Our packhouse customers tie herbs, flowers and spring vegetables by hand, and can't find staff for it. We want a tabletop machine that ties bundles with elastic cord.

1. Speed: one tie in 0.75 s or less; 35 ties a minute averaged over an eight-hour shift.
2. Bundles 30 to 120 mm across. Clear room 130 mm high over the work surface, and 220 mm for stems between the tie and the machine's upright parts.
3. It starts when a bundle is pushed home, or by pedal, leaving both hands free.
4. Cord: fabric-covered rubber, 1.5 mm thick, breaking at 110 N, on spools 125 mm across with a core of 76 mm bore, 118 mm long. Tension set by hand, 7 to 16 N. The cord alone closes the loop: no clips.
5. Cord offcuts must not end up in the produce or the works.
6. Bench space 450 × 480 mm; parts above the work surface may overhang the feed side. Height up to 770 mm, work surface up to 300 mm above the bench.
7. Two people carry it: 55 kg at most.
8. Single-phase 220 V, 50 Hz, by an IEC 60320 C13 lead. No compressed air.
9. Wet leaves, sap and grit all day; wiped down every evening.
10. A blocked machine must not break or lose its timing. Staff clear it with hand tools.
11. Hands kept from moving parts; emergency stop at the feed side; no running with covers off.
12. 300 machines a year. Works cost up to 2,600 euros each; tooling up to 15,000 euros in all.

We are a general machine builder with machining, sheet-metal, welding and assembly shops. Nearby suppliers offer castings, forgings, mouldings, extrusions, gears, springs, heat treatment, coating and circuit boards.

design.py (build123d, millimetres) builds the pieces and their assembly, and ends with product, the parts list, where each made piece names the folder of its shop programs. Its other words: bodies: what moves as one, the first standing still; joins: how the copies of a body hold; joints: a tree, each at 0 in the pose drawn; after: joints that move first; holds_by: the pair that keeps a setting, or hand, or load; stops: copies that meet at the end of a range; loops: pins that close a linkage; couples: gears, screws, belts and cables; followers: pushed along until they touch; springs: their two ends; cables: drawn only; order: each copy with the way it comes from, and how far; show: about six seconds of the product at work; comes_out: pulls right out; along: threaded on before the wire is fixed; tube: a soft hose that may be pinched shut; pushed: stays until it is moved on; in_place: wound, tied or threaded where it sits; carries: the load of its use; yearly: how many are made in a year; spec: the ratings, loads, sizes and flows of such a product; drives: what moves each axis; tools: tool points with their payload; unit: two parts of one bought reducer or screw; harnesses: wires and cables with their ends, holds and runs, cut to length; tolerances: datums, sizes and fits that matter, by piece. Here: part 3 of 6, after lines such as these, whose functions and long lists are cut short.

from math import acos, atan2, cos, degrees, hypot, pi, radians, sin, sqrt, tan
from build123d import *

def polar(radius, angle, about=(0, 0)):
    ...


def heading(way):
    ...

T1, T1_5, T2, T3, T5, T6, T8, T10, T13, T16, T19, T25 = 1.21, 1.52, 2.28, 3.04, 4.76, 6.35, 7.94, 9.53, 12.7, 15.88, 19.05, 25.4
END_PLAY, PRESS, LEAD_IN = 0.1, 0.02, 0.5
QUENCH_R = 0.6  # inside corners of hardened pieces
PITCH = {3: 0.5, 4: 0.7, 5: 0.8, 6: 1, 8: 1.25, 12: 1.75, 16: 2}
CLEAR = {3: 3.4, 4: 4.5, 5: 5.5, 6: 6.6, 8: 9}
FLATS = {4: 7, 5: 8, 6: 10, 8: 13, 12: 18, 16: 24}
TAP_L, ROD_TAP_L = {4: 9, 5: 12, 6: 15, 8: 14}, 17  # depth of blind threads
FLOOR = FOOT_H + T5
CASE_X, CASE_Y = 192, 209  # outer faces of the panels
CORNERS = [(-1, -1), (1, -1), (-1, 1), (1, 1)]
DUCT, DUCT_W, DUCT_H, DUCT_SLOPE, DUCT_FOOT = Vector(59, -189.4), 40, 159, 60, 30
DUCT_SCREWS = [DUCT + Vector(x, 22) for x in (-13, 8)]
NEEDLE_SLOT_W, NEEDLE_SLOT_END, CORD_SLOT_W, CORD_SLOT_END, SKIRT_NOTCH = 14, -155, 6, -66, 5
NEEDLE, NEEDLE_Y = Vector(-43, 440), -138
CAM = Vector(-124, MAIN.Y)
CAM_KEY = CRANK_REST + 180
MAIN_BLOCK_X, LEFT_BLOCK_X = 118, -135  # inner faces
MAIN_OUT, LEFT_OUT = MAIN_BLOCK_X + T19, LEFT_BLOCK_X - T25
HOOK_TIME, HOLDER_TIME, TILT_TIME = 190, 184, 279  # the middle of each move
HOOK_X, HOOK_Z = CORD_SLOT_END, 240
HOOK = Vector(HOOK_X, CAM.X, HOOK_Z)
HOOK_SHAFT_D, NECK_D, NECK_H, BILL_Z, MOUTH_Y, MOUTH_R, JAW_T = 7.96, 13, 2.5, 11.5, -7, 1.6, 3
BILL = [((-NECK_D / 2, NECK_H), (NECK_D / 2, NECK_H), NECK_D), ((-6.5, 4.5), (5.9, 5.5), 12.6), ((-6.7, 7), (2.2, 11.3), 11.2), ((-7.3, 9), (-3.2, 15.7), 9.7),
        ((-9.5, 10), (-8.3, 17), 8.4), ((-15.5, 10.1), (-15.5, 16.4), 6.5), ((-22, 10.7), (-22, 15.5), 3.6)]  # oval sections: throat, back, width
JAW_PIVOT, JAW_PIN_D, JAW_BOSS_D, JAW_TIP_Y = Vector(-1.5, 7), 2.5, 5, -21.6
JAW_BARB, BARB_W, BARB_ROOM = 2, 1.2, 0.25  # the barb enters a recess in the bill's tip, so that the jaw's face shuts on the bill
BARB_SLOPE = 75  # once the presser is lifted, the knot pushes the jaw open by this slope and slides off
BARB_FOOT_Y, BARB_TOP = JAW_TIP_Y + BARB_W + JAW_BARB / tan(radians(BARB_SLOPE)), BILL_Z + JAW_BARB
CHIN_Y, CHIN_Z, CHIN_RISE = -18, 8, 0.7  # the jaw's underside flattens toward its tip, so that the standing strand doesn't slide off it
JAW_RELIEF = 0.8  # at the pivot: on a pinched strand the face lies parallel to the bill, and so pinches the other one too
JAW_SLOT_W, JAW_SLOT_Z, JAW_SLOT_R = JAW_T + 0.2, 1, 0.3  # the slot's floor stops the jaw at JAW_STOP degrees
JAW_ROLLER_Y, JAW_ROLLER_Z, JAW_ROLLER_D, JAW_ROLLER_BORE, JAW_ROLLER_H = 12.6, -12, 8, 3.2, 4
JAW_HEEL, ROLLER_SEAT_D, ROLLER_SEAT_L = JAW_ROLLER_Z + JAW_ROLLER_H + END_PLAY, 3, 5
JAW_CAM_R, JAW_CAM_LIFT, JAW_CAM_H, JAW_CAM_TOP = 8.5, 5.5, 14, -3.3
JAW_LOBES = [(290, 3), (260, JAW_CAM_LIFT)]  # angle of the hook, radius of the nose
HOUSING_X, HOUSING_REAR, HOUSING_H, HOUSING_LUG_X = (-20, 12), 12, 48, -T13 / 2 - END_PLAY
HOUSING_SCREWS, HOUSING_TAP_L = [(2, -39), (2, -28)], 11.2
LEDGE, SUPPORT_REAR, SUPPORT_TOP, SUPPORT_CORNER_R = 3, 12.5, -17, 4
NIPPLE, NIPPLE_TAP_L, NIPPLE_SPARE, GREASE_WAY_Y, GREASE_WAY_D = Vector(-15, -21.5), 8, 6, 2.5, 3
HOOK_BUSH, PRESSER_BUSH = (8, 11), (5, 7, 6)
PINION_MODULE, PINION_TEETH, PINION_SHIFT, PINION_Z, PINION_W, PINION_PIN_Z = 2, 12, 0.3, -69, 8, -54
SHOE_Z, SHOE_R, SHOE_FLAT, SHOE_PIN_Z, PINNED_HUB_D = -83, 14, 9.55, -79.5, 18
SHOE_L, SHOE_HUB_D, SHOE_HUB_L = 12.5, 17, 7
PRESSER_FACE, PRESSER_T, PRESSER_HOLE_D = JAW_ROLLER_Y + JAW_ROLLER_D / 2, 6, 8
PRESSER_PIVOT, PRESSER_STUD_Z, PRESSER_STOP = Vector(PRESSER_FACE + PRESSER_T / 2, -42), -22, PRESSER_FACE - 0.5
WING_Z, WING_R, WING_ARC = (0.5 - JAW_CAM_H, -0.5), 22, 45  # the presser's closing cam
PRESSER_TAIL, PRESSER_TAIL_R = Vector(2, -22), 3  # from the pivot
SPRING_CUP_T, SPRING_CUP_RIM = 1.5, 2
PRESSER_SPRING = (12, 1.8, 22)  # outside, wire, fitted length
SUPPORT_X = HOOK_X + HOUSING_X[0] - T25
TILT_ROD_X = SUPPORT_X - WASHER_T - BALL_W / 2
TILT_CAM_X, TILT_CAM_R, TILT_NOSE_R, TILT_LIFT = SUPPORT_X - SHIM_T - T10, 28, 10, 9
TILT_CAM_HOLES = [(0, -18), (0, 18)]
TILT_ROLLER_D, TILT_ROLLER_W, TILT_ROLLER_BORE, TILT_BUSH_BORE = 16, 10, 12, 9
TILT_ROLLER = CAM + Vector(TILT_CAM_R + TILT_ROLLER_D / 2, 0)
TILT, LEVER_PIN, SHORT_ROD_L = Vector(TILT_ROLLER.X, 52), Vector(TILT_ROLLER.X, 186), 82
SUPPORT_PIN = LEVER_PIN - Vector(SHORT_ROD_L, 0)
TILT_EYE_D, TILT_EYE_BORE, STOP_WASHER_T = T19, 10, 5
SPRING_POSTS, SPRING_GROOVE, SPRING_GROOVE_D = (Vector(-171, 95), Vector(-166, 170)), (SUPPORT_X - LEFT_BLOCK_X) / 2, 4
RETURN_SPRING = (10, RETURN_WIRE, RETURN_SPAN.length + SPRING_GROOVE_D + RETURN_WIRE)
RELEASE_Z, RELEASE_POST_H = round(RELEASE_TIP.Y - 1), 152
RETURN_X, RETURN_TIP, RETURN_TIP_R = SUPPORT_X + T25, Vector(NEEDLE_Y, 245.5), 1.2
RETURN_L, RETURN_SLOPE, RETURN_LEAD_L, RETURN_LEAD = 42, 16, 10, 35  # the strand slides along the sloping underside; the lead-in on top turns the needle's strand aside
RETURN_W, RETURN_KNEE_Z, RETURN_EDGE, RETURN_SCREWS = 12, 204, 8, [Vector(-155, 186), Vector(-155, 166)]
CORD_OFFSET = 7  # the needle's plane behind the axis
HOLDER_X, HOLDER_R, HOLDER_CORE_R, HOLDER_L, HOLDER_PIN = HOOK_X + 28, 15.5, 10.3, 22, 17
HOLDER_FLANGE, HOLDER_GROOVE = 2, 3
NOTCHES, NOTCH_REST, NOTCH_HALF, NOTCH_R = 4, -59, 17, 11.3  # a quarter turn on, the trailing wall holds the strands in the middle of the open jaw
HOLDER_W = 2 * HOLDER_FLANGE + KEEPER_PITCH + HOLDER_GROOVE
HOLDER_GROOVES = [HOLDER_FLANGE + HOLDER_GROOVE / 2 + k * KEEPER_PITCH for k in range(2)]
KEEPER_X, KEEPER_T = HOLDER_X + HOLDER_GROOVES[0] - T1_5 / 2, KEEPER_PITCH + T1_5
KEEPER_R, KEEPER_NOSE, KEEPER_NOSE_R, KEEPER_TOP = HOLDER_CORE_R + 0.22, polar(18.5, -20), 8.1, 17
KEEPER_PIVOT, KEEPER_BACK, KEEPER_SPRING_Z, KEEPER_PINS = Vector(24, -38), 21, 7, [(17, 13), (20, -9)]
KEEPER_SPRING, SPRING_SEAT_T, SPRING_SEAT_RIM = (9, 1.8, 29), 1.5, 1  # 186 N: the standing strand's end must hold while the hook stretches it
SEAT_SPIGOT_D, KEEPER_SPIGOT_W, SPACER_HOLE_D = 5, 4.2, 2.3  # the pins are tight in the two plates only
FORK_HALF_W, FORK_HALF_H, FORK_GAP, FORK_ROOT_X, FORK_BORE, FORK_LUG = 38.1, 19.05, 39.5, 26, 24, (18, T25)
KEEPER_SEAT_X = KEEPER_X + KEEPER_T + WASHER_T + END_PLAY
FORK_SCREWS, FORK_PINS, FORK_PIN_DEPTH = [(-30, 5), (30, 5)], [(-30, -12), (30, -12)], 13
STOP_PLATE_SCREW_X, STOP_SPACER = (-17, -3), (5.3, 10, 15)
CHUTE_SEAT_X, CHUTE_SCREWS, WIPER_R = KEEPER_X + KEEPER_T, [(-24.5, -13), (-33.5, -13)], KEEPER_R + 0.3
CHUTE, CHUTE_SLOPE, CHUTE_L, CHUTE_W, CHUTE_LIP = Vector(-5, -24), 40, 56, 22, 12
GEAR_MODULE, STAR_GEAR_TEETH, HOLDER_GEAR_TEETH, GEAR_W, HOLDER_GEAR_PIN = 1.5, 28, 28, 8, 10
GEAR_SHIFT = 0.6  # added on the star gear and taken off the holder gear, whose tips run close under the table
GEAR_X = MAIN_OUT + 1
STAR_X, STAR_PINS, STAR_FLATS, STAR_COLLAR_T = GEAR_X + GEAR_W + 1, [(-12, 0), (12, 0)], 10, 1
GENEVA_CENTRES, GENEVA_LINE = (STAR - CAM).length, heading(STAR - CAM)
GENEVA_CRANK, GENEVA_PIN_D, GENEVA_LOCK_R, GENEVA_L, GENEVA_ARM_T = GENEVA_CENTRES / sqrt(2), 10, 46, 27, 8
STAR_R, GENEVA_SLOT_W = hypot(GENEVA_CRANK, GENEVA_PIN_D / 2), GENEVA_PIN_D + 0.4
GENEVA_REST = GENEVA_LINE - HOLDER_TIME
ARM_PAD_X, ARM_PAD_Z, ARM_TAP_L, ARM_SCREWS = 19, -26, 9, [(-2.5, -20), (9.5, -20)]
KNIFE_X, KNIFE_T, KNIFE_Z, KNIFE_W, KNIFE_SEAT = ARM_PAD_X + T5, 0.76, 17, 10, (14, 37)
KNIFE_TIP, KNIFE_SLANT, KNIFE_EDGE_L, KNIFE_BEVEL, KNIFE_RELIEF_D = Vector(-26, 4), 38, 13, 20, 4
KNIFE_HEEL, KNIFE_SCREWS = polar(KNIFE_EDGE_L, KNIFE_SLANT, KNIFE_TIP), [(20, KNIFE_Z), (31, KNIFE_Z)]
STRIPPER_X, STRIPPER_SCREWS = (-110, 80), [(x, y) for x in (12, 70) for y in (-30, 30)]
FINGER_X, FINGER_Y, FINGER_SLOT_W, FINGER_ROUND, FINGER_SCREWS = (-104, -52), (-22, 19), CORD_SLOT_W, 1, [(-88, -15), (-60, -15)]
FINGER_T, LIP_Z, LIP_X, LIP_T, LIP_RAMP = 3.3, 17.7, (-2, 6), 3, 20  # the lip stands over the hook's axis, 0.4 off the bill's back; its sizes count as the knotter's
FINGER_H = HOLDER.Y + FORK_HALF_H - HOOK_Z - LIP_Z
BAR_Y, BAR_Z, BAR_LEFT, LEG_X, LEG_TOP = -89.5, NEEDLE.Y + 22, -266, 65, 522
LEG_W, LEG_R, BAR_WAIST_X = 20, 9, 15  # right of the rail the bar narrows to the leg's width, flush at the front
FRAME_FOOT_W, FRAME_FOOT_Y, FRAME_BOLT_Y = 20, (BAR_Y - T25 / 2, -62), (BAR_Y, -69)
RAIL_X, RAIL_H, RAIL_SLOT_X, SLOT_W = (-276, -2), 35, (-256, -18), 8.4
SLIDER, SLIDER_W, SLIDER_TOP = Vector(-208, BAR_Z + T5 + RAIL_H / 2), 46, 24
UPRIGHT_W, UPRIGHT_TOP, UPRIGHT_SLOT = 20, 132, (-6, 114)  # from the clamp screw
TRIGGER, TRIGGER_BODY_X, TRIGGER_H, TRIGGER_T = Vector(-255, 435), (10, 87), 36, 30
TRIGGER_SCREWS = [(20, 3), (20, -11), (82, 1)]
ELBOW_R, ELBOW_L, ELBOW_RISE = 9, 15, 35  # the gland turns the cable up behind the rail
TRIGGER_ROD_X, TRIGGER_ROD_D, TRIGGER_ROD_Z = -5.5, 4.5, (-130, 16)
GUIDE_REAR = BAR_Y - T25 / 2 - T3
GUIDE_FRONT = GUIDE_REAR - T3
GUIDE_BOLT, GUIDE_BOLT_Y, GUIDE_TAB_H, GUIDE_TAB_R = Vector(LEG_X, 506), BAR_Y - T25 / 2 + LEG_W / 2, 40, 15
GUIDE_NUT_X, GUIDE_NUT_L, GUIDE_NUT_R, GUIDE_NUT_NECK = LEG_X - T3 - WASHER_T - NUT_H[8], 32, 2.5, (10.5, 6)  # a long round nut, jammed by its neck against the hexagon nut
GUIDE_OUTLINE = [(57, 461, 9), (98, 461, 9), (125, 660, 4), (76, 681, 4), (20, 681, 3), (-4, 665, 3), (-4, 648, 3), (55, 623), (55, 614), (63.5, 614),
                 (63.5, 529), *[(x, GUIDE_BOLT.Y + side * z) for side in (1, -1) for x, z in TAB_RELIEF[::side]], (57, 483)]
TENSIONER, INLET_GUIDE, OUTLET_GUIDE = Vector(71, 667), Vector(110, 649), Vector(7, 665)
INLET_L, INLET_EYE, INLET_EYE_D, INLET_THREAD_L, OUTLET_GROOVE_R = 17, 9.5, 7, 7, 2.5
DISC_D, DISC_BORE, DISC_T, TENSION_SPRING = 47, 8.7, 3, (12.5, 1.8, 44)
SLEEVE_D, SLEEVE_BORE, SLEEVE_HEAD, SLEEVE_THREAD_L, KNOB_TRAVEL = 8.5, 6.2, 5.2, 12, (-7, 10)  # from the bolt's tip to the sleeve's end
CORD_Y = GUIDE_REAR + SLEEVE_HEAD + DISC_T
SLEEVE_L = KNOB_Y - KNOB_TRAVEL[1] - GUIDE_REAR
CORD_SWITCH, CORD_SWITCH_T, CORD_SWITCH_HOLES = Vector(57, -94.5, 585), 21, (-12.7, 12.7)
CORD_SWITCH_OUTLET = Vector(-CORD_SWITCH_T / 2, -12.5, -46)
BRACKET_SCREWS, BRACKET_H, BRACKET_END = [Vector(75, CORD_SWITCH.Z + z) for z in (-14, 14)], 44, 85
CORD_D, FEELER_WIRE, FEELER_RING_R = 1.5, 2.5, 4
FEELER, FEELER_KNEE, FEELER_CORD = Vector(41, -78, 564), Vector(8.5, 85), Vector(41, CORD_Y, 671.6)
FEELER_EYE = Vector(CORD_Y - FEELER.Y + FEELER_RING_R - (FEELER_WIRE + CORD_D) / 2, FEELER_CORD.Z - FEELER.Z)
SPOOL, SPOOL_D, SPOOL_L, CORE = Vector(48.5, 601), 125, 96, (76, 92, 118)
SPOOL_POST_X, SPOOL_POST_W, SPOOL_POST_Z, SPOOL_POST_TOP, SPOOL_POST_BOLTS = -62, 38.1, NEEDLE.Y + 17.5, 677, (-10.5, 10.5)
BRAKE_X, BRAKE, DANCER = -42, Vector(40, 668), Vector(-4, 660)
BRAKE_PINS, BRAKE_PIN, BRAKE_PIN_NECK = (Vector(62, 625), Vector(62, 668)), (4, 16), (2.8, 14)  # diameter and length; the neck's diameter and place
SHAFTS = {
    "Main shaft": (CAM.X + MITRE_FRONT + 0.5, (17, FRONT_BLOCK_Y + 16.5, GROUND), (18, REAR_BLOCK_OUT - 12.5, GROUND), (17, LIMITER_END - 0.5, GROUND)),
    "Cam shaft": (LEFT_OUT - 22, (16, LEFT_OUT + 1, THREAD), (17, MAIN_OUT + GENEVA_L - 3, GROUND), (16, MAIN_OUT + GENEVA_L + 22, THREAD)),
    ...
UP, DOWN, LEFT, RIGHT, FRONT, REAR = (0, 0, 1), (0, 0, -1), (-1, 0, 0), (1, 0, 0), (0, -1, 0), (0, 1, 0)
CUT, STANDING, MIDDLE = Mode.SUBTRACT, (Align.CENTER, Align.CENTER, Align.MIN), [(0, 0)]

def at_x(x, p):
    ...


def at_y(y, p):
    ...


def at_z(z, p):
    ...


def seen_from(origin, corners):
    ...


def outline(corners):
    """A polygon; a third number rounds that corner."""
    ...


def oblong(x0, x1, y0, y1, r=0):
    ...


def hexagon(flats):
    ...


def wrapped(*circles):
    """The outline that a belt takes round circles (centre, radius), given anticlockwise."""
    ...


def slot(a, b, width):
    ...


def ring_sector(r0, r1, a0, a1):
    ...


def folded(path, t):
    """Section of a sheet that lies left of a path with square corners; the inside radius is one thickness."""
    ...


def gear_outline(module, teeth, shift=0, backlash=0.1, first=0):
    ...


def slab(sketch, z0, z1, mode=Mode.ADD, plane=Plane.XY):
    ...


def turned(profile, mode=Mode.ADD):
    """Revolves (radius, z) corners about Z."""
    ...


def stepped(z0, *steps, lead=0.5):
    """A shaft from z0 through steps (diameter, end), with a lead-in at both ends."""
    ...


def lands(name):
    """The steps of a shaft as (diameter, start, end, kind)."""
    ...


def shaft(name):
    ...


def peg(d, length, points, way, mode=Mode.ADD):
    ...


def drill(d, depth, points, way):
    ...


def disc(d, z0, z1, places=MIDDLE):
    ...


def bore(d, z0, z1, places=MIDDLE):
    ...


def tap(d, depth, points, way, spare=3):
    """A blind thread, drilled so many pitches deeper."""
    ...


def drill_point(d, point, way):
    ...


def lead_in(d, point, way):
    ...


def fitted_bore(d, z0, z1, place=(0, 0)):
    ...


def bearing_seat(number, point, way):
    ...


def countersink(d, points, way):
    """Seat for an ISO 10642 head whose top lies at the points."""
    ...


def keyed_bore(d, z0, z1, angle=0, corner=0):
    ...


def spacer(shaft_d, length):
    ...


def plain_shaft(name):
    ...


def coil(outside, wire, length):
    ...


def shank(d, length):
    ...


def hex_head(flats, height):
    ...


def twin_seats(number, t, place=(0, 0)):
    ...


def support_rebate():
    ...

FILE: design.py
def make_knotter_housing():
    lobes = [(polar(JAW_CAM_R + JAW_CAM_LIFT - r, 90 - a), r) for a, r in JAW_LOBES]
    side = [(-JAW_CAM_R, -HOUSING_H), (HOUSING_REAR, -HOUSING_H), (HOUSING_REAR, -33, 8), (PRESSER_STOP, -30), (PRESSER_STOP, -JAW_CAM_H), (-JAW_CAM_R, -JAW_CAM_H)]
    lug = [(0, -HOUSING_H), (PRESSER_PIVOT.X + 6, -HOUSING_H, 5), (PRESSER_PIVOT.X + 6, -36, 5), (PRESSER_STOP, -30, 8), (PRESSER_STOP, -JAW_CAM_H), (0, -JAW_CAM_H)]
    with BuildPart() as piece:
        slab(outline(side), HOUSING_X[0] - LEDGE, HOUSING_X[1], plane=Plane.YZ)
        slab(outline(lug), HOUSING_X[0] - LEDGE, HOUSING_LUG_X, plane=Plane.YZ)
        slab(oblong(-JAW_CAM_R, PRESSER_STOP, ARM_PAD_Z, -JAW_CAM_H), 0, ARM_PAD_X, plane=Plane.YZ)
        slab(wrapped(((0, 0), JAW_CAM_R), *lobes), -JAW_CAM_H, JAW_CAM_TOP)  # the cam that opens the jaw
        disc(NECK_D + 2, JAW_CAM_TOP, 0)
        slab(support_rebate(), HOUSING_X[0] - LEDGE, HOUSING_X[0], CUT, Plane.YZ)
        fitted_bore(HOOK_BUSH[1], -HOUSING_H, 0)
        drill(5, HOUSING_LUG_X - HOUSING_X[0] + LEDGE, [at_x(HOUSING_LUG_X, PRESSER_PIVOT)], LEFT)
        tap(6, HOUSING_TAP_L, [at_x(HOUSING_X[0], p) for p in HOUSING_SCREWS], RIGHT, spare=2)
        tap(5, ARM_TAP_L, [at_x(ARM_PAD_X, p) for p in ARM_SCREWS], LEFT)
        drill(5, PRESSER_STOP, [(0, 0, PRESSER_STUD_Z)], REAR)
        # Grease goes from the rear face to the room between the bushes; the support closes the cross hole
        tap(6, NIPPLE_TAP_L, [at_y(PRESSER_STOP, NIPPLE)], FRONT, spare=NIPPLE_SPARE)
        drill_point(6 - PITCH[6], at_y(PRESSER_STOP - NIPPLE_TAP_L - NIPPLE_SPARE * PITCH[6], NIPPLE), FRONT)
        drill(GREASE_WAY_D, -HOUSING_X[0], [(HOUSING_X[0], GREASE_WAY_Y, NIPPLE.Y)], RIGHT)
    return piece.part


def hook_shank():
    shaft("Knotter hook")
    disc(NECK_D, NECK_H - 1, NECK_H)


def jaw_slot():
    return oblong(-JAW_SLOT_W / 2, JAW_SLOT_W / 2, JAW_SLOT_Z, BILL_Z, JAW_SLOT_R)


def barb_recess():
    front, low, top = JAW_TIP_Y - 2, BILL_Z - 2, BARB_TOP + BARB_ROOM
    slope = [(BARB_FOOT_Y + 2 * BARB_ROOM + (BILL_Z - z) / tan(radians(BARB_SLOPE)), z, QUENCH_R) for z in (low, top)]
    return outline([(front, low, QUENCH_R), *slope, (front, top, QUENCH_R)])


def make_knotter_hook():
    reach = 2 * NECK_D
    with BuildPart() as piece:  # a horn: the strands slide up its sloping heel, and the coil slides off its tapering bill
        for throat, back, width in BILL:
            throat, back = at_x(0, throat), at_x(0, back)
            with BuildSketch(Plane((throat + back) / 2, back - throat, Vector(RIGHT).cross(back - throat))):
                Ellipse((back - throat).length / 2, width / 2)
        loft()
        slab(outline([(-reach, BILL_Z), (-reach, 0), (MOUTH_Y, 0), (MOUTH_Y, BILL_Z, MOUTH_R)]), -NECK_D, NECK_D, CUT, Plane.YZ)
        slab(barb_recess(), -NECK_D, NECK_D, CUT, Plane.YZ)
        hook_shank()
        slab(jaw_slot(), -NECK_D, NECK_D, CUT, Plane.XZ)
        drill(JAW_PIN_D, NECK_D, [at_x(-NECK_D / 2, JAW_PIVOT)], RIGHT)
        drill(2, NECK_D, [(0, -NECK_D / 2, z) for z in (PINION_PIN_Z, SHOE_PIN_Z)], REAR)
    return piece.part


def jaw_plan():
    """A blade that swells to the roller's boss behind the hook's neck."""
    waist = JAW_ROLLER_Y - JAW_BOSS_D / 2
    return wrapped(((0, waist), JAW_T / 2), ((0, JAW_ROLLER_Y), JAW_BOSS_D / 2)) + oblong(-JAW_T / 2, JAW_T / 2, JAW_TIP_Y, waist)


def jaw_side(foot_r=QUENCH_R):
    """A barb at the tip, a face that pinches the strands against the bill, and a tail whose back lifts them over the roller."""
    boss, end = JAW_ROLLER_Y - JAW_BOSS_D / 2 - 0.1, JAW_ROLLER_Y + JAW_BOSS_D / 2 + 1
    return outline([(JAW_TIP_Y, BARB_TOP), (JAW_TIP_Y, CHIN_Z + CHIN_RISE, 1.5), (CHIN_Y, CHIN_Z, 2), (-5, 2.1, 3), (6.5, 2.1, 1.5), (boss, 0.4, 1.5), (boss, JAW_HEEL), (end, JAW_HEEL), (end, -3.8), (9, 4.4, 6),
                    (JAW_PIVOT.X, BILL_Z - JAW_RELIEF, 3), (BARB_FOOT_Y, BILL_Z, foot_r), (JAW_TIP_Y + BARB_W, BARB_TOP, QUENCH_R)])


def make_knotter_jaw():
    with BuildPart() as piece:
        slab(jaw_side(), -JAW_BOSS_D, JAW_BOSS_D, plane=Plane.YZ)
        slab(jaw_plan(), JAW_HEEL, BARB_TOP, Mode.INTERSECT)
        drill(ROLLER_SEAT_D, ROLLER_SEAT_L, [(0, JAW_ROLLER_Y, JAW_HEEL)], UP)
        drill(JAW_PIN_D + 0.1, JAW_T, [at_x(-JAW_T / 2, JAW_PIVOT)], RIGHT)
    return piece.part


def make_jaw_roller():
    with BuildPart() as piece:
        turned([(JAW_ROLLER_BORE / 2, 0), (JAW_ROLLER_D / 2, 0, 1.5), (JAW_ROLLER_D / 2, JAW_ROLLER_H, 1.5), (JAW_ROLLER_BORE / 2, JAW_ROLLER_H)])
    return piece.part


def make_jaw_roller_pin():
    return plain_shaft("Jaw roller pin")


def make_hook_pinion():
    length, hub = -HOUSING_H - END_PLAY - PINION_Z, PINNED_HUB_D / 2
    with BuildPart() as piece:
        slab(gear_outline(PINION_MODULE, PINION_TEETH, PINION_SHIFT, first=180 / PINION_TEETH), 0, PINION_W)
        turned([(0, 0), (hub + 1, 0), (hub + 1, PINION_W), (hub, PINION_W, 0.8), (hub, length - LEAD_IN), (hub - LEAD_IN, length), (0, length)])
        fitted_bore(8, 0, length)
        drill(2, PINNED_HUB_D, [(0, -PINNED_HUB_D / 2, PINION_PIN_Z - PINION_Z)], REAR)
    return piece.part


def make_lock_shoe():
    with BuildPart() as piece:
        stepped(0, (SHOE_HUB_D, SHOE_HUB_L), (2 * SHOE_R, SHOE_L), lead=0.3)
        fillet(piece.edges().filter_by(GeomType.CIRCLE).filter_by_position(Axis.Z, SHOE_HUB_L - 1, SHOE_HUB_L + 1).sort_by(SortBy.RADIUS)[0], 0.8)
        slab(oblong(SHOE_FLAT, SHOE_R + 1, -SHOE_R, SHOE_R), 0, SHOE_L, CUT)
        fitted_bore(8, 0, SHOE_L)
        drill(2, SHOE_HUB_D, [(0, -SHOE_HUB_D / 2, SHOE_PIN_Z - SHOE_Z)], REAR)
    return piece.part


def presser_lever():
    slab(oblong(-PRESSER_T / 2, PRESSER_T / 2, 0, WING_Z[1] - PRESSER_PIVOT.Y), 0, T13)
    slab(wrapped(((0, 0), 6), (PRESSER_TAIL, PRESSER_TAIL_R)), 0, T13)  # the tail meets the release screw
    fillet([e for e in edges().filter_by(Axis.Z) if 3 < e.center().Y < 6], 5)


def make_presser():
    low, top = (z - PRESSER_PIVOT.Y for z in WING_Z)
    with BuildPart() as piece:  # its wing meets the roller of the wide-open jaw, and leads it down to the flat that clamps the cord
        presser_lever()
        slab(ring_sector(WING_R, WING_R + PRESSER_T, 0, WING_ARC), low, top, plane=Plane((-PRESSER_T / 2 - WING_R, 0, 0), RIGHT, REAR))
        fitted_bore(PRESSER_BUSH[1], 0, T13)
        drill(PRESSER_HOLE_D, PRESSER_T, [(-PRESSER_T / 2, PRESSER_STUD_Z - PRESSER_PIVOT.Y, T13 / 2)], RIGHT)
    return piece.part


def make_presser_shaft():
    return plain_shaft("Presser shaft")


def make_presser_stud():
    return plain_shaft("Presser stud")


def make_presser_spring():
    return coil(*PRESSER_SPRING)


def make_spring_cup():
    with BuildPart() as piece:
        stepped(-SPRING_CUP_RIM, (PRESSER_SPRING[0] + 3, SPRING_CUP_T), lead=0.3)
        bore(PRESSER_SPRING[0] + 0.6, -SPRING_CUP_RIM, 0)
        bore(CLEAR[5], 0, SPRING_CUP_T)
    return piece.part


# ---------------------------------------------------------------- Tilting group
def make_knotter_support():
    rise = HOOK_Z - CAM.Y
    with BuildPart() as piece:
        slab(wrapped(((0, 0), 25), ((SUPPORT_REAR - 11, rise - HOUSING_H - 6), 12), (SUPPORT_PIN - CAM, 9)), 0, T25)
        slab(oblong(-JAW_CAM_R, SUPPORT_REAR, 0, rise + SUPPORT_TOP, SUPPORT_CORNER_R), 0, T25)
        fillet(piece.edges(Select.NEW).filter_by(Axis.Z), 10)
        twin_seats(6003, T25)
        bore(CLEAR[6], 0, T25, [(y, rise + z) for y, z in HOUSING_SCREWS])
        bore(8, 0, T25, [SUPPORT_PIN - CAM])
        tap(5, TAP_L[5], [SPRING_POSTS[1] - CAM], UP)
        tap(5, TAP_L[5], [at_z(T25, p - CAM) for p in RETURN_SCREWS], DOWN)
    return piece.part


def make_cord_return_plate():
    throat, crown = polar(RETURN_L, 180 + RETURN_SLOPE, RETURN_TIP), polar(RETURN_LEAD_L, 180 - RETURN_LEAD, RETURN_TIP)
    (upper, lower), front = RETURN_SCREWS, throat.X - RETURN_W
    finger = [(throat.X, throat.Y, 5), (RETURN_TIP.X, RETURN_TIP.Y, RETURN_TIP_R), (crown.X, crown.Y, 4), (front, throat.Y + RETURN_EDGE, 10)]
    foot = [(lower.X - RETURN_EDGE, lower.Y - RETURN_EDGE, 6), (lower.X + RETURN_EDGE, lower.Y - RETURN_EDGE, 6), (upper.X + RETURN_EDGE, upper.Y + RETURN_EDGE, 6)]
    with BuildPart() as piece:  # the needle passes under the finger
        slab(outline(seen_from(CAM, [*finger, (front, RETURN_KNEE_Z - RETURN_EDGE, 20), *foot, (throat.X, RETURN_KNEE_Z, 10)])), 0, T3)
        bore(CLEAR[5], 0, T3, [p - CAM for p in RETURN_SCREWS])
    return piece.part


def make_tilt_cam():
    with BuildPart() as piece:
        slab(wrapped(((0, 0), TILT_CAM_R), ((TILT_CAM_R + TILT_LIFT - TILT_NOSE_R, 0), TILT_NOSE_R)), 0, T10)
        keyed_bore(17, 0, T10, CAM_KEY + TILT_TIME, QUENCH_R)
        bore(CLEAR[6], 0, T10, TILT_CAM_HOLES)  # for the fixture, and for a puller
    return piece.part


def make_tilt_lever():
    with BuildPart() as piece:
        slab(wrapped(((0, 0), 14), (LEVER_PIN - TILT, 8)), 0, T10)
        fitted_bore(15, 0, T10)
        bore(8, 0, T10, [TILT_ROLLER - TILT])
        bore(6, 0, T10, [LEVER_PIN - TILT])
    return piece.part


def make_tilt_shaft():
    with BuildPart() as piece:
        shaft("Tilt shaft")
        tap(6, TAP_L[6], [(0, 0, SHAFTS["Tilt shaft"][0])], UP)
    return piece.part


def make_tilt_spacer():
    return spacer(15, T25 - 22)


def make_tilt_roller():
    with BuildPart() as piece:
        stepped(0, (TILT_ROLLER_D, TILT_ROLLER_W))
        bore(TILT_ROLLER_BORE, 0, TILT_ROLLER_W)
        lead_in(TILT_ROLLER_BORE - 0.4, (0, 0, TILT_ROLLER_W), DOWN)
    return piece.part


def make_tilt_roller_pin():
    return plain_shaft("Tilt roller pin")


def make_tilt_rod():
    return plain_shaft("Tilt rod")


def make_tilt_eye():
    with BuildPart() as piece:  # the rod passes through, and its stop washer rolls on the barrel
        shaft("Tilt eye")
        drill(TILT_EYE_BORE, TILT_EYE_D, [(-TILT_EYE_D / 2, 0, SUPPORT_X - TILT_ROD_X)], RIGHT)
    return piece.part


def make_stop_washer():
    with BuildPart() as piece:
        hex_head(T16, STOP_WASHER_T)
        bore(6, 0, STOP_WASHER_T)
    return piece.part


def make_release_post():
    with BuildPart() as piece:
        Box(T19, T19, RELEASE_POST_H, align=STANDING)
        tap(8, TAP_L[8], MIDDLE, UP)
        drill(6, T19, [(0, -T19 / 2, RELEASE_Z - FLOOR)], REAR)
    return piece.part


def make_spring_post():
    return plain_shaft("Spring post")


def hooked_spring(outside, wire, length):
    r, coils = (outside - wire) / 2, outside - 1.5 * wire
    hook = Pos(0, r) * (ring_sector(r - wire / 2, r, 160, 360) + oblong(r - wire / 2, r, 0, r))
    with BuildPart() as piece:
        slab(hook, -wire / 2, wire / 2, plane=Plane.XZ)
        mirror(about=Plane.XY.offset(length / 2))
        with Locations((0, 0, coils)):
            add(coil(outside, wire, length - 2 * coils))
    return piece.part


def make_return_spring():
    return hooked_spring(*RETURN_SPRING)


# ---------------------------------------------------------------- Cord holder, knife and their drive
def make_geneva_driver():
    lock, arm = STAR_X - MAIN_OUT, GENEVA_L - GENEVA_ARM_T
    with BuildPart() as piece:
        disc(2 * GENEVA_LOCK_R, lock, arm)
        bore(2 * STAR_R + 3, lock, arm, [(GENEVA_CENTRES, 0)])
        disc(25, 0, arm)
        slab(wrapped(((0, 0), GENEVA_LOCK_R), ((GENEVA_CRANK, 0), 10)), arm, GENEVA_L)
        keyed_bore(17, 0, GENEVA_L, CAM_KEY - GENEVA_REST)
        bore(GENEVA_PIN_D - PRESS, arm, GENEVA_L, [(GENEVA_CRANK, 0)])
    return piece.part


def make_geneva_star():
    with BuildPart() as piece:
        disc(2 * STAR_R, 0, T8)
        for k in range(4):
            angle = GENEVA_LINE + 90 * k
            bore(2 * GENEVA_LOCK_R + 0.3, 0, T8, [polar(GENEVA_CENTRES, angle)])
            slab(slot(polar(GENEVA_CENTRES - GENEVA_CRANK - 0.5, angle + 45), polar(STAR_R + 5, angle + 45), GENEVA_SLOT_W), 0, T8, CUT)
        bore(8, 0, T8)
        bore(5, 0, T8, STAR_PINS)
    return piece.part


def make_star_gear():
    with BuildPart() as piece:
        slab(gear_outline(GEAR_MODULE, STAR_GEAR_TEETH, GEAR_SHIFT), 0, GEAR_W)
        disc(12, -1, 0)
        disc(34, GEAR_W, GEAR_W + 1)
        fitted_bore(8, -1, GEAR_W + 1)
        bore(5 - PRESS, 0, GEAR_W + 1, STAR_PINS)
    return piece.part


def make_star_shaft():
    with BuildPart() as piece:
        shaft("Star shaft")
        for side in (-1, 1):
            slab(oblong(side * STAR_FLATS / 2, side * T13, -T13, T13), SHAFTS["Star shaft"][0], -STAR_COLLAR_T, CUT)
    return piece.part


def make_star_spacer():
    return spacer(8, T19 - 14)


def make_holder_gear():
    teeth = GEAR_X - MAIN_BLOCK_X
    with BuildPart() as piece:
        slab(gear_outline(GEAR_MODULE, HOLDER_GEAR_TEETH, -GEAR_SHIFT, first=180 / HOLDER_GEAR_TEETH), teeth, teeth + GEAR_W)
        stepped(0, (PINNED_HUB_D, teeth + GEAR_W))
        fitted_bore(12, 0, teeth + GEAR_W)
        drill(3, PINNED_HUB_D, [(0, -PINNED_HUB_D / 2, HOLDER_GEAR_PIN)], REAR)
    return piece.part


def make_holder_shaft():
    with BuildPart() as piece:
        shaft("Holder shaft")
        drill(3, 12, [(0, -6, HOLDER_X + HOLDER_PIN), (0, -6, MAIN_BLOCK_X + HOLDER_GEAR_PIN)], REAR)
    return piece.part

def make_holder_housing():
    w, h, gap = FORK_HALF_W, FORK_HALF_H, FORK_GAP / 2
    half = [(MAIN_BLOCK_X, w), (KEEPER_SEAT_X, w), (KEEPER_SEAT_X, gap), (KEEPER_SEAT_X + FORK_LUG[0], gap), (FORK_ROOT_X, gap + 3, 7.5)]
    with BuildPart() as piece:  # the needle passes between the prongs
        slab(outline(half + [(x, -y, *r) for x, y, *r in half[::-1]]), -h, h)
        slab(oblong(CHUTE_SEAT_X, KEEPER_SEAT_X, -w, -gap), -h, h)
        slab(oblong(KEEPER_SEAT_X, KEEPER_SEAT_X + FORK_LUG[0], gap, w), -h - FORK_LUG[1], -h)  # carries the keeper's pivot
        drill(FORK_BORE, MAIN_BLOCK_X - FORK_ROOT_X, [(FORK_ROOT_X, 0, 0)], RIGHT)
        bearing_seat(6001, (FORK_ROOT_X, 0, 0), RIGHT)
        bearing_seat(6001, (MAIN_BLOCK_X, 0, 0), LEFT)
        tap(8, TAP_L[8], [at_x(MAIN_BLOCK_X, p) for p in FORK_SCREWS], LEFT)
        drill(6, FORK_PIN_DEPTH, [at_x(MAIN_BLOCK_X, p) for p in FORK_PINS], LEFT)
        tap(5, TAP_L[5], [at_x(KEEPER_SEAT_X, KEEPER_PIVOT)], RIGHT)
        tap(4, TAP_L[4], [at_x(CHUTE_SEAT_X, p) for p in CHUTE_SCREWS], RIGHT)
        tap(5, TAP_L[5], [(x, w, KEEPER_SPRING_Z) for x in STOP_PLATE_SCREW_X], FRONT)
        tap(5, TAP_L[5], [at_z(h, p) for p in STRIPPER_SCREWS], DOWN)
        countersink(5, [at_z(h + T3 - 0.3, p) for p in STRIPPER_SCREWS], DOWN)
    return piece.part


def holder_notch(k):
    middle = NOTCH_REST + 360 * k / NOTCHES
    mouth, floor = ([polar(r, middle + side * NOTCH_HALF) for side in (-1, 1)] for r in (HOLDER_R + 2, NOTCH_R))
    return outline([*mouth, *[(p.X, p.Y, 1.7) for p in floor[::-1]]])


def make_cord_holder():
    floor = HOLDER_CORE_R + HOLDER_GROOVE / 2
    with BuildPart() as piece:
        stepped(0, (2 * HOLDER_R, HOLDER_W), lead=0.3)
        stepped(0, (PINNED_HUB_D, HOLDER_L))
        fillet(piece.edges().filter_by(GeomType.CIRCLE).filter_by_position(Axis.Z, HOLDER_W - 0.1, HOLDER_W + 0.1).sort_by(SortBy.RADIUS)[0], 0.8)
        for z in HOLDER_GROOVES:
            revolve(Plane.XZ * slot((floor, z), (HOLDER_R + 1, z), HOLDER_GROOVE), Axis.Z, mode=CUT)
        for k in range(NOTCHES):
            slab(holder_notch(k), 0, HOLDER_W, CUT)
        fitted_bore(12, 0, HOLDER_L)
        drill(3, PINNED_HUB_D, [(0, -PINNED_HUB_D / 2, HOLDER_PIN)], REAR)
    return piece.part


def keeper_blank(front, clear_r, t, pin_d):
    slab(wrapped((KEEPER_NOSE, KEEPER_NOSE_R), (KEEPER_PIVOT, 6)), 0, t)
    slab(outline([(front, 0), KEEPER_NOSE, (KEEPER_BACK, KEEPER_NOSE.Y), (KEEPER_BACK, KEEPER_TOP, 3), (front, KEEPER_TOP, 1)]), 0, t)
    bore(2 * clear_r, 0, t)
    bore(6, 0, t, [KEEPER_PIVOT])
    bore(pin_d, 0, t, KEEPER_PINS)


def make_keeper_plate():
    with BuildPart() as piece:  # lies in a groove of the holder; its round nose lets a notch draw the cord under it
        keeper_blank(2, KEEPER_R, T1_5, 2 - PRESS)
    return piece.part


def make_keeper_spacer():
    with BuildPart() as piece:
        keeper_blank(11, HOLDER_R + 1, T3, SPACER_HOLE_D)
        slab(oblong(KEEPER_BACK - 1, KEEPER_BACK + 5, KEEPER_SPRING_Z - KEEPER_SPIGOT_W / 2, KEEPER_SPRING_Z + KEEPER_SPIGOT_W / 2, 0.8), 0, T3)  # spigot for the spring
    return piece.part


def make_keeper_screw():
    with BuildPart() as piece:
        shaft("Keeper screw")
        slab(hexagon(T8), *lands("Keeper screw")[-1][1:3])
    return piece.part


def make_keeper_spring():
    return coil(*KEEPER_SPRING)


def make_spring_seat():
    with BuildPart() as piece:  # a spigot for the keeper's spring, a recess for the adjuster
        stepped(-4, (SEAT_SPIGOT_D, 0), (KEEPER_SPRING[0], SPRING_SEAT_T + SPRING_SEAT_RIM), lead=0.3)
        bore(T6, SPRING_SEAT_T, SPRING_SEAT_T + SPRING_SEAT_RIM)
    return piece.part


def make_stop_plate():
    screws = [(x - KEEPER_X - KEEPER_T / 2, 0) for x in STOP_PLATE_SCREW_X]
    with BuildPart() as piece:
        slab(oblong(-5.5, screws[1][0] + 8, -9, 9, 2), 0, T5)
        bore(6, 0, T5)
        bore(CLEAR[5], 0, T5, screws)
    return piece.part


def make_scrap_chute():
    down, up = polar(1, 180 + CHUTE_SLOPE), polar(1, 90 + CHUTE_SLOPE)
    head, foot = (CHUTE + down * along + up * CHUTE_LIP / 2 for along in (0, 38))
    with BuildPart() as piece:  # its wall rises into a groove of the holder, and wipes the cut ends out of the notches
        slab(folded([(-CHUTE_W, CHUTE_LIP), (-CHUTE_W, 0), (T1_5, 0), (T1_5, CHUTE_LIP)], T1_5), 0, CHUTE_L, plane=Plane(CHUTE, UP, down))
        slab(outline([head, (head.X, 4), (-20, -7, 3), (foot.X, -7, 3), foot]), 0, T1_5)
        bore(2 * WIPER_R, 0, T1_5)
        bore(CLEAR[4], 0, T1_5, CHUTE_SCREWS)
    return piece.part


def make_scrap_duct():
    way, across, depth = polar(1, 180 - DUCT_SLOPE), polar(1, 90 - DUCT_SLOPE), CASE_Y - T1 + DUCT.Y
    flat, relief = DUCT_W / 2 - 2 * T1_5 - 0.5, 2 * T1_5 + 1.5
    low, top, half = way * (relief / way.Y), way * (DUCT_H / way.Y), Vector(flat / way.Y, 0)
    with BuildPart() as piece:  # a channel; the front panel is its fourth wall
        slab(outline([low - half, low + half, top + half, top - half]), 0, T1_5)
        for side in (-1, 1):
            wall = [(side * x, z) for x, z in ((0, 0), (DUCT_W / 2 - flat, 0), (DUCT_W / 2 - flat, depth))][::side]
            slab(folded(wall, T1_5), 0, (top - low).length, plane=Plane(top + half * side, across, -way))
        slab(folded([(0, -DUCT_FOOT), (0, T1_5), (relief, T1_5)][::-1], T1_5), low.X - half.X, low.X + half.X, plane=Plane.YZ)
        drill(CLEAR[5], T1_5, [(p.X - DUCT.X, 0, DUCT.Y - p.Y) for p in DUCT_SCREWS], REAR)
    return piece.part


def make_knife_arm():
    (front, rear), low, top = KNIFE_SEAT, KNIFE_Z - KNIFE_W / 2, KNIFE_Z + KNIFE_W / 2
    with BuildPart() as piece:  # stands behind the circle that the bill sweeps
        slab(outline([(-JAW_CAM_R, ARM_PAD_Z, 2), (front + 13, ARM_PAD_Z, 12), (front + 13, low, 5), (rear, low, 2), (rear, top, 2), (front, top, 2),
                      (front, -JAW_CAM_H, 5), (-JAW_CAM_R, -JAW_CAM_H, 2)]), 0, T5)
        bore(CLEAR[5], 0, T5, ARM_SCREWS)
        bore(4, 0, T5, KNIFE_SCREWS)
    return piece.part


def make_knife():
    end, top, land = KNIFE_SEAT[1], KNIFE_Z + KNIFE_W / 2, KNIFE_T / tan(radians(KNIFE_BEVEL))
    across_edge = Plane(KNIFE_TIP, polar(1, KNIFE_SLANT + 90), polar(1, KNIFE_SLANT))
    with BuildPart() as piece:  # reaches over the strands, and slices them as it is drawn back; its slot sets the moment
        slab(outline([KNIFE_TIP, KNIFE_HEEL, (end, KNIFE_HEEL.Y), (end, top), (KNIFE_TIP.X, top, 12)]), 0, KNIFE_T)
        bore(KNIFE_RELIEF_D, 0, KNIFE_T, [KNIFE_HEEL])
        slab(slot(Vector(KNIFE_SCREWS[0]) - Vector(2, 0), (end + 5, KNIFE_Z), CLEAR[4]), 0, KNIFE_T, CUT)
        slab(outline([(0, 0), (land, 0), (0, KNIFE_T)]), -1, KNIFE_EDGE_L, CUT, across_edge)
    return piece.part


def make_knife_plate():
    with BuildPart() as piece:
        slab(oblong(*KNIFE_SEAT, KNIFE_Z - KNIFE_W / 2 - 1, KNIFE_Z + KNIFE_W / 2 + 1, 2), 0, T3)
        bore(CLEAR[4], 0, T3, KNIFE_SCREWS)
        countersink(4, [at_z(T3, p) for p in KNIFE_SCREWS], DOWN)
    return piece.part


def cord_way(left, width):
    """A slot with a funnel, open toward the bundle."""
    half = [(left - 2, 11), (left + 14, width / 2, 12), (CORD_SLOT_END, width / 2)]
    return outline([(x, -y, *r) for x, y, *r in half] + half[::-1]) + slot((CORD_SLOT_END - 1, 0), (CORD_SLOT_END, 0), width)


def make_stripper_plate():
    finger_screws = [(x, y + CORD_OFFSET) for x, y in FINGER_SCREWS]
    with BuildPart() as piece:  # covers the knotter; scraps are picked from the holder through its window
        slab(oblong(*STRIPPER_X, -FORK_HALF_W, FORK_HALF_W, 4), 0, T3)
        slab(Pos(0, CORD_OFFSET) * cord_way(STRIPPER_X[0], CORD_SLOT_W), 0, T3, CUT)
        slab(oblong(HOLDER_X - 3, HOLDER_X + HOLDER_L, -FORK_GAP / 2, FORK_GAP / 2, 3), 0, T3, CUT)
        bore(CLEAR[6], 0, T3, STRIPPER_SCREWS)
        countersink(5, [at_z(T3, p) for p in STRIPPER_SCREWS], DOWN)
        bore(CLEAR[4], 0, T3, finger_screws)
        countersink(4, [at_z(T3, p) for p in finger_screws], DOWN)
    return piece.part


def finger_blank():
    with BuildPart() as piece:
        slab(oblong(*FINGER_X, *FINGER_Y, 3), -FINGER_T, 0)
        slab(cord_way(FINGER_X[0], FINGER_SLOT_W), -FINGER_T, 0, CUT)
        fillet(piece.edges().filter_by(Axis.Z).sort_by_distance((FINGER_X[0] - 10, 0, 0))[:2], 3)
    return piece.part


def finger_lip():
    """Its ramp leads the strands under it while the hook turns."""
    left, right = (HOOK_X + x for x in LIP_X)
    return outline([(left - (FINGER_H - FINGER_T) / tan(radians(LIP_RAMP)), -FINGER_T), (left, -FINGER_H, 2), (right, -FINGER_H), (right, -FINGER_T)])


def make_stripper_finger():
    with BuildPart() as piece:  # as the hook draws back, its bill slides under the lip, and the coil stays behind
        add(finger_blank())
        fillet(piece.faces().sort_by(Axis.Z)[0].edges(), FINGER_ROUND)
        slab(finger_lip(), -LIP_T / 2, LIP_T / 2, plane=Plane.XZ.offset(NEEDLE_Y - HOOK.Y))
        bore(4, -FINGER_T, 0, FINGER_SCREWS)
    return piece.part


# ---------------------------------------------------------------- Upper frame and trigger
def make_frame_foot():
    with BuildPart() as piece:
        slab(oblong(-FRAME_FOOT_W / 2, FRAME_FOOT_W / 2, *[y - BAR_Y for y in FRAME_FOOT_Y], 1), 0, T5)
        bore(CLEAR[6], 0, T5, [(0, y - BAR_Y) for y in FRAME_BOLT_Y])
    return piece.part


def make_cross_bar():
    origin = Vector(NEEDLE.X, BAR_Z)
    with BuildPart() as piece:
        slab(folded(seen_from(origin, [(BAR_LEFT, BAR_Z), (LEG_X + T5, BAR_Z), (LEG_X + T5, LEG_TOP)]), T5), -T25 / 2, T25 / 2)
        slab(oblong(BAR_WAIST_X - origin.X, LEG_X + T25 - origin.X, -T25, T25 / 2 - LEG_W, 4), BAR_Z - LEG_TOP, 0, CUT, Plane.XZ)
        fillet(piece.edges().filter_by(Axis.X).group_by(Axis.Y)[-1], LEG_R)
        drill(CLEAR[8], T5, [at_z(BAR_Y - GUIDE_BOLT_Y, GUIDE_BOLT - origin)], RIGHT)
        drill(CLEAR[6], T5, [(0, 0, 0)], REAR)
        countersink(6, [(0, T5, 0)], FRONT)
    return piece.part


def make_trigger_rail():
    with BuildPart() as piece:
        slab(oblong(*RAIL_X, -RAIL_H / 2, RAIL_H / 2, 1), 0, T3)
        slab(slot(*[(x, 0) for x in RAIL_SLOT_X], SLOT_W), 0, T3, CUT)
    return piece.part


def make_trigger_upright():
    half, switch = UPRIGHT_W / 2, TRIGGER - SLIDER
    left, right, low, high = switch.X + TRIGGER_BODY_X[0] + 2, switch.X + TRIGGER_BODY_X[1] + 1, switch.Y - 17, switch.Y + 17
    with BuildPart() as piece:
        slab(outline([(left, low, 2), (right, low, 2), (right, high, 2), (half, high, 3), (half, UPRIGHT_TOP, 1), (-half, UPRIGHT_TOP, 1), (-half, high, 3), (left, high, 2)]), 0, T3)
        slab(slot(*[(0, z) for z in UPRIGHT_SLOT], SLOT_W), 0, T3, CUT)
        bore(4, 0, T3, [switch + p for p in TRIGGER_SCREWS])
    return piece.part


def make_slider():
    with BuildPart() as piece:  # its lip rides on the rail, and a notch in the lip guides the upright
        slab(oblong(-SLIDER_W / 2, SLIDER_W / 2, END_PLAY - RAIL_H / 2, SLIDER_TOP, 1), T5 - T13, T5)
        slab(oblong(-SLIDER_W, SLIDER_W, -RAIL_H, RAIL_H / 2 + END_PLAY), -T13, 0, CUT)
        slab(oblong(-UPRIGHT_W / 2 - 0.15, UPRIGHT_W / 2 + 0.15, -RAIL_H, RAIL_H), -T13, 0, CUT)
        bore(8, 0, T5)
    return piece.part


def make_clamp_knob():
    with BuildPart() as piece:
        turned([(4, 0), (8, 0), (8, 6), (12.5, 8), (12.5, 17, 2), (0, 17), (0, 8), (4, 8)])
        bore(6, 6, 17, [polar(14, 60 * k) for k in range(6)])
        slab(hexagon(FLATS[8]), 8, 13, CUT)
    return piece.part


def make_clamp_stud():
    with BuildPart() as piece:
        turned([*shank(8, 12), (4, 8), (0, 8)])
        slab(hexagon(FLATS[8]), 8, 13)
    return piece.part


def make_trigger_switch():
    left, right = TRIGGER_BODY_X
    with BuildPart() as piece:
        slab(oblong(left, right, -TRIGGER_H / 2, TRIGGER_H / 2, 2), 0, TRIGGER_T - 6)
        slab(oblong(left + 0.5, right - 0.5, 0.5 - TRIGGER_H / 2, TRIGGER_H / 2 - 0.5, 2), 0, TRIGGER_T)  # lid
        slab(oblong(37, 71, -14.5, 14.5, 1), TRIGGER_T - 0.4, TRIGGER_T, CUT)
        bore(CLEAR[4], 0, TRIGGER_T, TRIGGER_SCREWS)
        drill(16, 4, [(left, 0, TRIGGER_T / 2)], RIGHT)
        drill(16, 2, [(right, 0, TRIGGER_T / 2)], LEFT)
    return piece.part


def make_trigger_head():
    with BuildPart() as piece:
        slab(oblong(-12.5, 12.5, 1.5, TRIGGER_T - 0.5, 2), -9, TRIGGER_BODY_X[0], plane=Plane.YZ)
        peg(5, 1.2, [(-9, 8.5 * i, TRIGGER_T / 2 + 0.5 + 9.5 * j) for i, j in CORNERS], LEFT)
        peg(16, 4, [(TRIGGER_BODY_X[0], 0, TRIGGER_T / 2)], RIGHT)
        slab(oblong(-2, 8, -12, -8.5, 0.5), TRIGGER_T - 1, TRIGGER_T + 3)  # tab that sets the switching direction
        bore(7.1, 8, TRIGGER_T)
    return piece.part


def make_trigger_gland():
    with BuildPart() as piece:  # an elbow; the cable leaves along X
        hex_head(19, 4)
        turned([(0, -2), (8, -2), (8, 4), (ELBOW_R - 0.5, 4), (ELBOW_R - 0.5, ELBOW_L), (0, ELBOW_L)])
        with Locations((0, 0, ELBOW_L)):
            Sphere(ELBOW_R)
        peg(13, ELBOW_L, [(0, 0, ELBOW_L)], RIGHT)
        drill(5.5, ELBOW_L, [(0, 0, ELBOW_L)], RIGHT)
    return piece.part


def make_trigger_lever():
    with BuildPart() as piece:
        stepped(8, (7, TRIGGER_T + 0.5), (15, TRIGGER_T + 11))
        bore(10, TRIGGER_T + 9.5, TRIGGER_T + 11)
        disc(6, TRIGGER_T, TRIGGER_T + 12)
        peg(TRIGGER_ROD_D, TRIGGER_ROD_Z[1] - TRIGGER_ROD_Z[0], [(TRIGGER_ROD_X, TRIGGER_ROD_Z[0], TRIGGER_T + 6.5)], REAR)
    return piece.part


# ---------------------------------------------------------------- Cord guide plate
def make_guide_plate():
    with BuildPart() as piece:
        slab(outline(seen_from(GUIDE_BOLT, GUIDE_OUTLINE)), 0, T3)
        slab(folded([(2 * T3, T3), (-T3, T3), (-T3, -T3 - LEG_W)], T3), -GUIDE_TAB_H / 2, GUIDE_TAB_H / 2, plane=Plane.XZ)
        fillet(piece.edges().filter_by(Axis.X).group_by(Axis.Z)[0], GUIDE_TAB_R)
        drill(CLEAR[8], T3, [(0, 0, GUIDE_REAR - GUIDE_BOLT_Y)], LEFT)
        bore(CLEAR[6], 0, T3, [p - GUIDE_BOLT for p in (TENSIONER, INLET_GUIDE, OUTLET_GUIDE)])
        bore(5, 0, T3, [p - GUIDE_BOLT for p in BRACKET_SCREWS])
    return piece.part


def make_guide_nut():
    neck, shoulder = GUIDE_NUT_NECK[0] / 2, GUIDE_NUT_NECK[1]
    with BuildPart() as piece:
        turned([(0, 0), (neck, 0), (neck, shoulder - 1, 1), (T16 / 2, shoulder + 1, GUIDE_NUT_R), (T16 / 2, GUIDE_NUT_L, GUIDE_NUT_R), (0, GUIDE_NUT_L)])
        bore(6.8, 0, GUIDE_NUT_L)
        bore(8, 0, ROD_TAP_L)
    return piece.part


def make_outlet_guide():
    groove = CORD_Y - GUIDE_REAR
    with BuildPart() as piece:
        stepped(0, (T16, groove + 6))
        with Locations((0, 0, groove)):
            Torus(T16 / 2, OUTLET_GROOVE_R, mode=CUT)
        bore(6, 0, groove + 6)
    return piece.part


def make_inlet_guide():
    with BuildPart() as piece:
        stepped(0, (T13, INLET_L))
        tap(6, INLET_THREAD_L, MIDDLE, UP, spare=2)
        drill(INLET_EYE_D, T13, [(-T13 / 2, 0, INLET_EYE)], RIGHT)
    return piece.part


def make_ceramic_eye():
    with BuildPart() as piece:
        turned([(1.75, -2, 0.8), (4.5, -2, 0.8), (4.5, 0), (3.47, 0), (3.47, 14), (1.75, 14, 0.8)])
    return piece.part


def make_tension_sleeve():
    with BuildPart() as piece:  # nut of the tension bolt; keeps cord, discs and spring off its thread
        hex_head(T13, SLEEVE_HEAD)
        stepped(1, (SLEEVE_D, SLEEVE_L), lead=0.3)
        bore(6, 0, SLEEVE_THREAD_L)
        bore(SLEEVE_BORE, SLEEVE_THREAD_L, SLEEVE_L)
    return piece.part


def make_tension_disc():
    with BuildPart() as piece:  # the bevelled rim leads the cord in
        turned([(DISC_BORE / 2, 0), (DISC_D / 2 - 6, 0), (DISC_D / 2, DISC_T - 1), (DISC_D / 2, DISC_T), (DISC_BORE / 2, DISC_T)])
    return piece.part


def make_tension_spring():
    return coil(*TENSION_SPRING)


def make_tension_knob():
    with BuildPart() as piece:
        disc(15, 0, 13)
        slab(oblong(-14, 14, -4, 4), 4, 12)
        with Locations((-13.5, 0, 10), (13.5, 0, 10)):
            Sphere(9)
        bore(6, 0, 13)
    return piece.part


def make_switch_bracket():
    with BuildPart() as piece:  # origin between the switch's screws
        face = GUIDE_FRONT - T3 - CORD_SWITCH.Y
        slab(folded([(0, 9), (0, face), (BRACKET_END - CORD_SWITCH.X, face)], T3), -BRACKET_H / 2, BRACKET_H / 2)
        drill(4, T3, [(0, 0, z) for z in CORD_SWITCH_HOLES], RIGHT)
        drill(CLEAR[5], T3, [at_y(GUIDE_FRONT, p) - CORD_SWITCH for p in BRACKET_SCREWS], FRONT)
    return piece.part


def make_cord_switch():
    pivot = FEELER - CORD_SWITCH
    with BuildPart() as piece:
        slab(oblong(-23.5, 1, -32, 27, 2), -CORD_SWITCH_T, 0, plane=Plane.YZ)  # terminal cover
        slab(oblong(-5, 13.5, -27, 24, 2), -CORD_SWITCH_T, 0, plane=Plane.YZ)
        peg(15, 4, [CORD_SWITCH_OUTLET], UP)
        peg(19, 10, [CORD_SWITCH_OUTLET + Vector(0, 0, 4)], UP)
        slab(oblong(pivot.X - 5, pivot.X + 5, 10, pivot.Y + 3), pivot.Z - 4, pivot.Z + 4)
        slab(oblong(pivot.X - 1.4, pivot.X + 1.4, 13.5, pivot.Y + 3), pivot.Z - 4, pivot.Z + 4, CUT)
        drill(2.1, 10, [pivot - Vector(5, 0, 0)], RIGHT)
        drill(4.3, CORD_SWITCH_T, [(0, 0, z) for z in CORD_SWITCH_HOLES], LEFT)
    return piece.part


def make_cord_feeler():
    way = FEELER_KNEE.normalized()
    with BuildPart() as piece:
        with BuildLine():
            FilletPolyline(way * -2, FEELER_KNEE, polar(FEELER_RING_R, heading(FEELER_KNEE - FEELER_EYE), FEELER_EYE), radius=8)
        with BuildSketch(Plane(way * -2, z_dir=way)):
            Circle(FEELER_WIRE / 2 - 0.05)
        sweep()
        disc(2, -5, 5)
        with Locations(FEELER_EYE):
            Torus(FEELER_RING_R, FEELER_WIRE / 2)
    return piece.part


# ---------------------------------------------------------------- Spool
def make_spool_post():
    origin = Vector(SPOOL.X, SPOOL_POST_Z)
    with BuildPart() as piece:
        slab(folded([(0, SPOOL_POST_TOP - SPOOL_POST_Z), (0, 0), (30, 0)], T5), -SPOOL_POST_W / 2, SPOOL_POST_W / 2, plane=Plane.XZ)
        bore(CLEAR[6], 0, T5, [(NEEDLE.X - SPOOL_POST_X, y) for y in SPOOL_POST_BOLTS])
        drill(8.4, T5, [at_x(0, SPOOL - origin)], RIGHT)
        drill(6.4, T5, [at_x(0, BRAKE - origin)], RIGHT)
        drill(BRAKE_PIN[0], T5, [at_x(0, BRAKE_PINS[0] - origin)], RIGHT)
    return piece.part
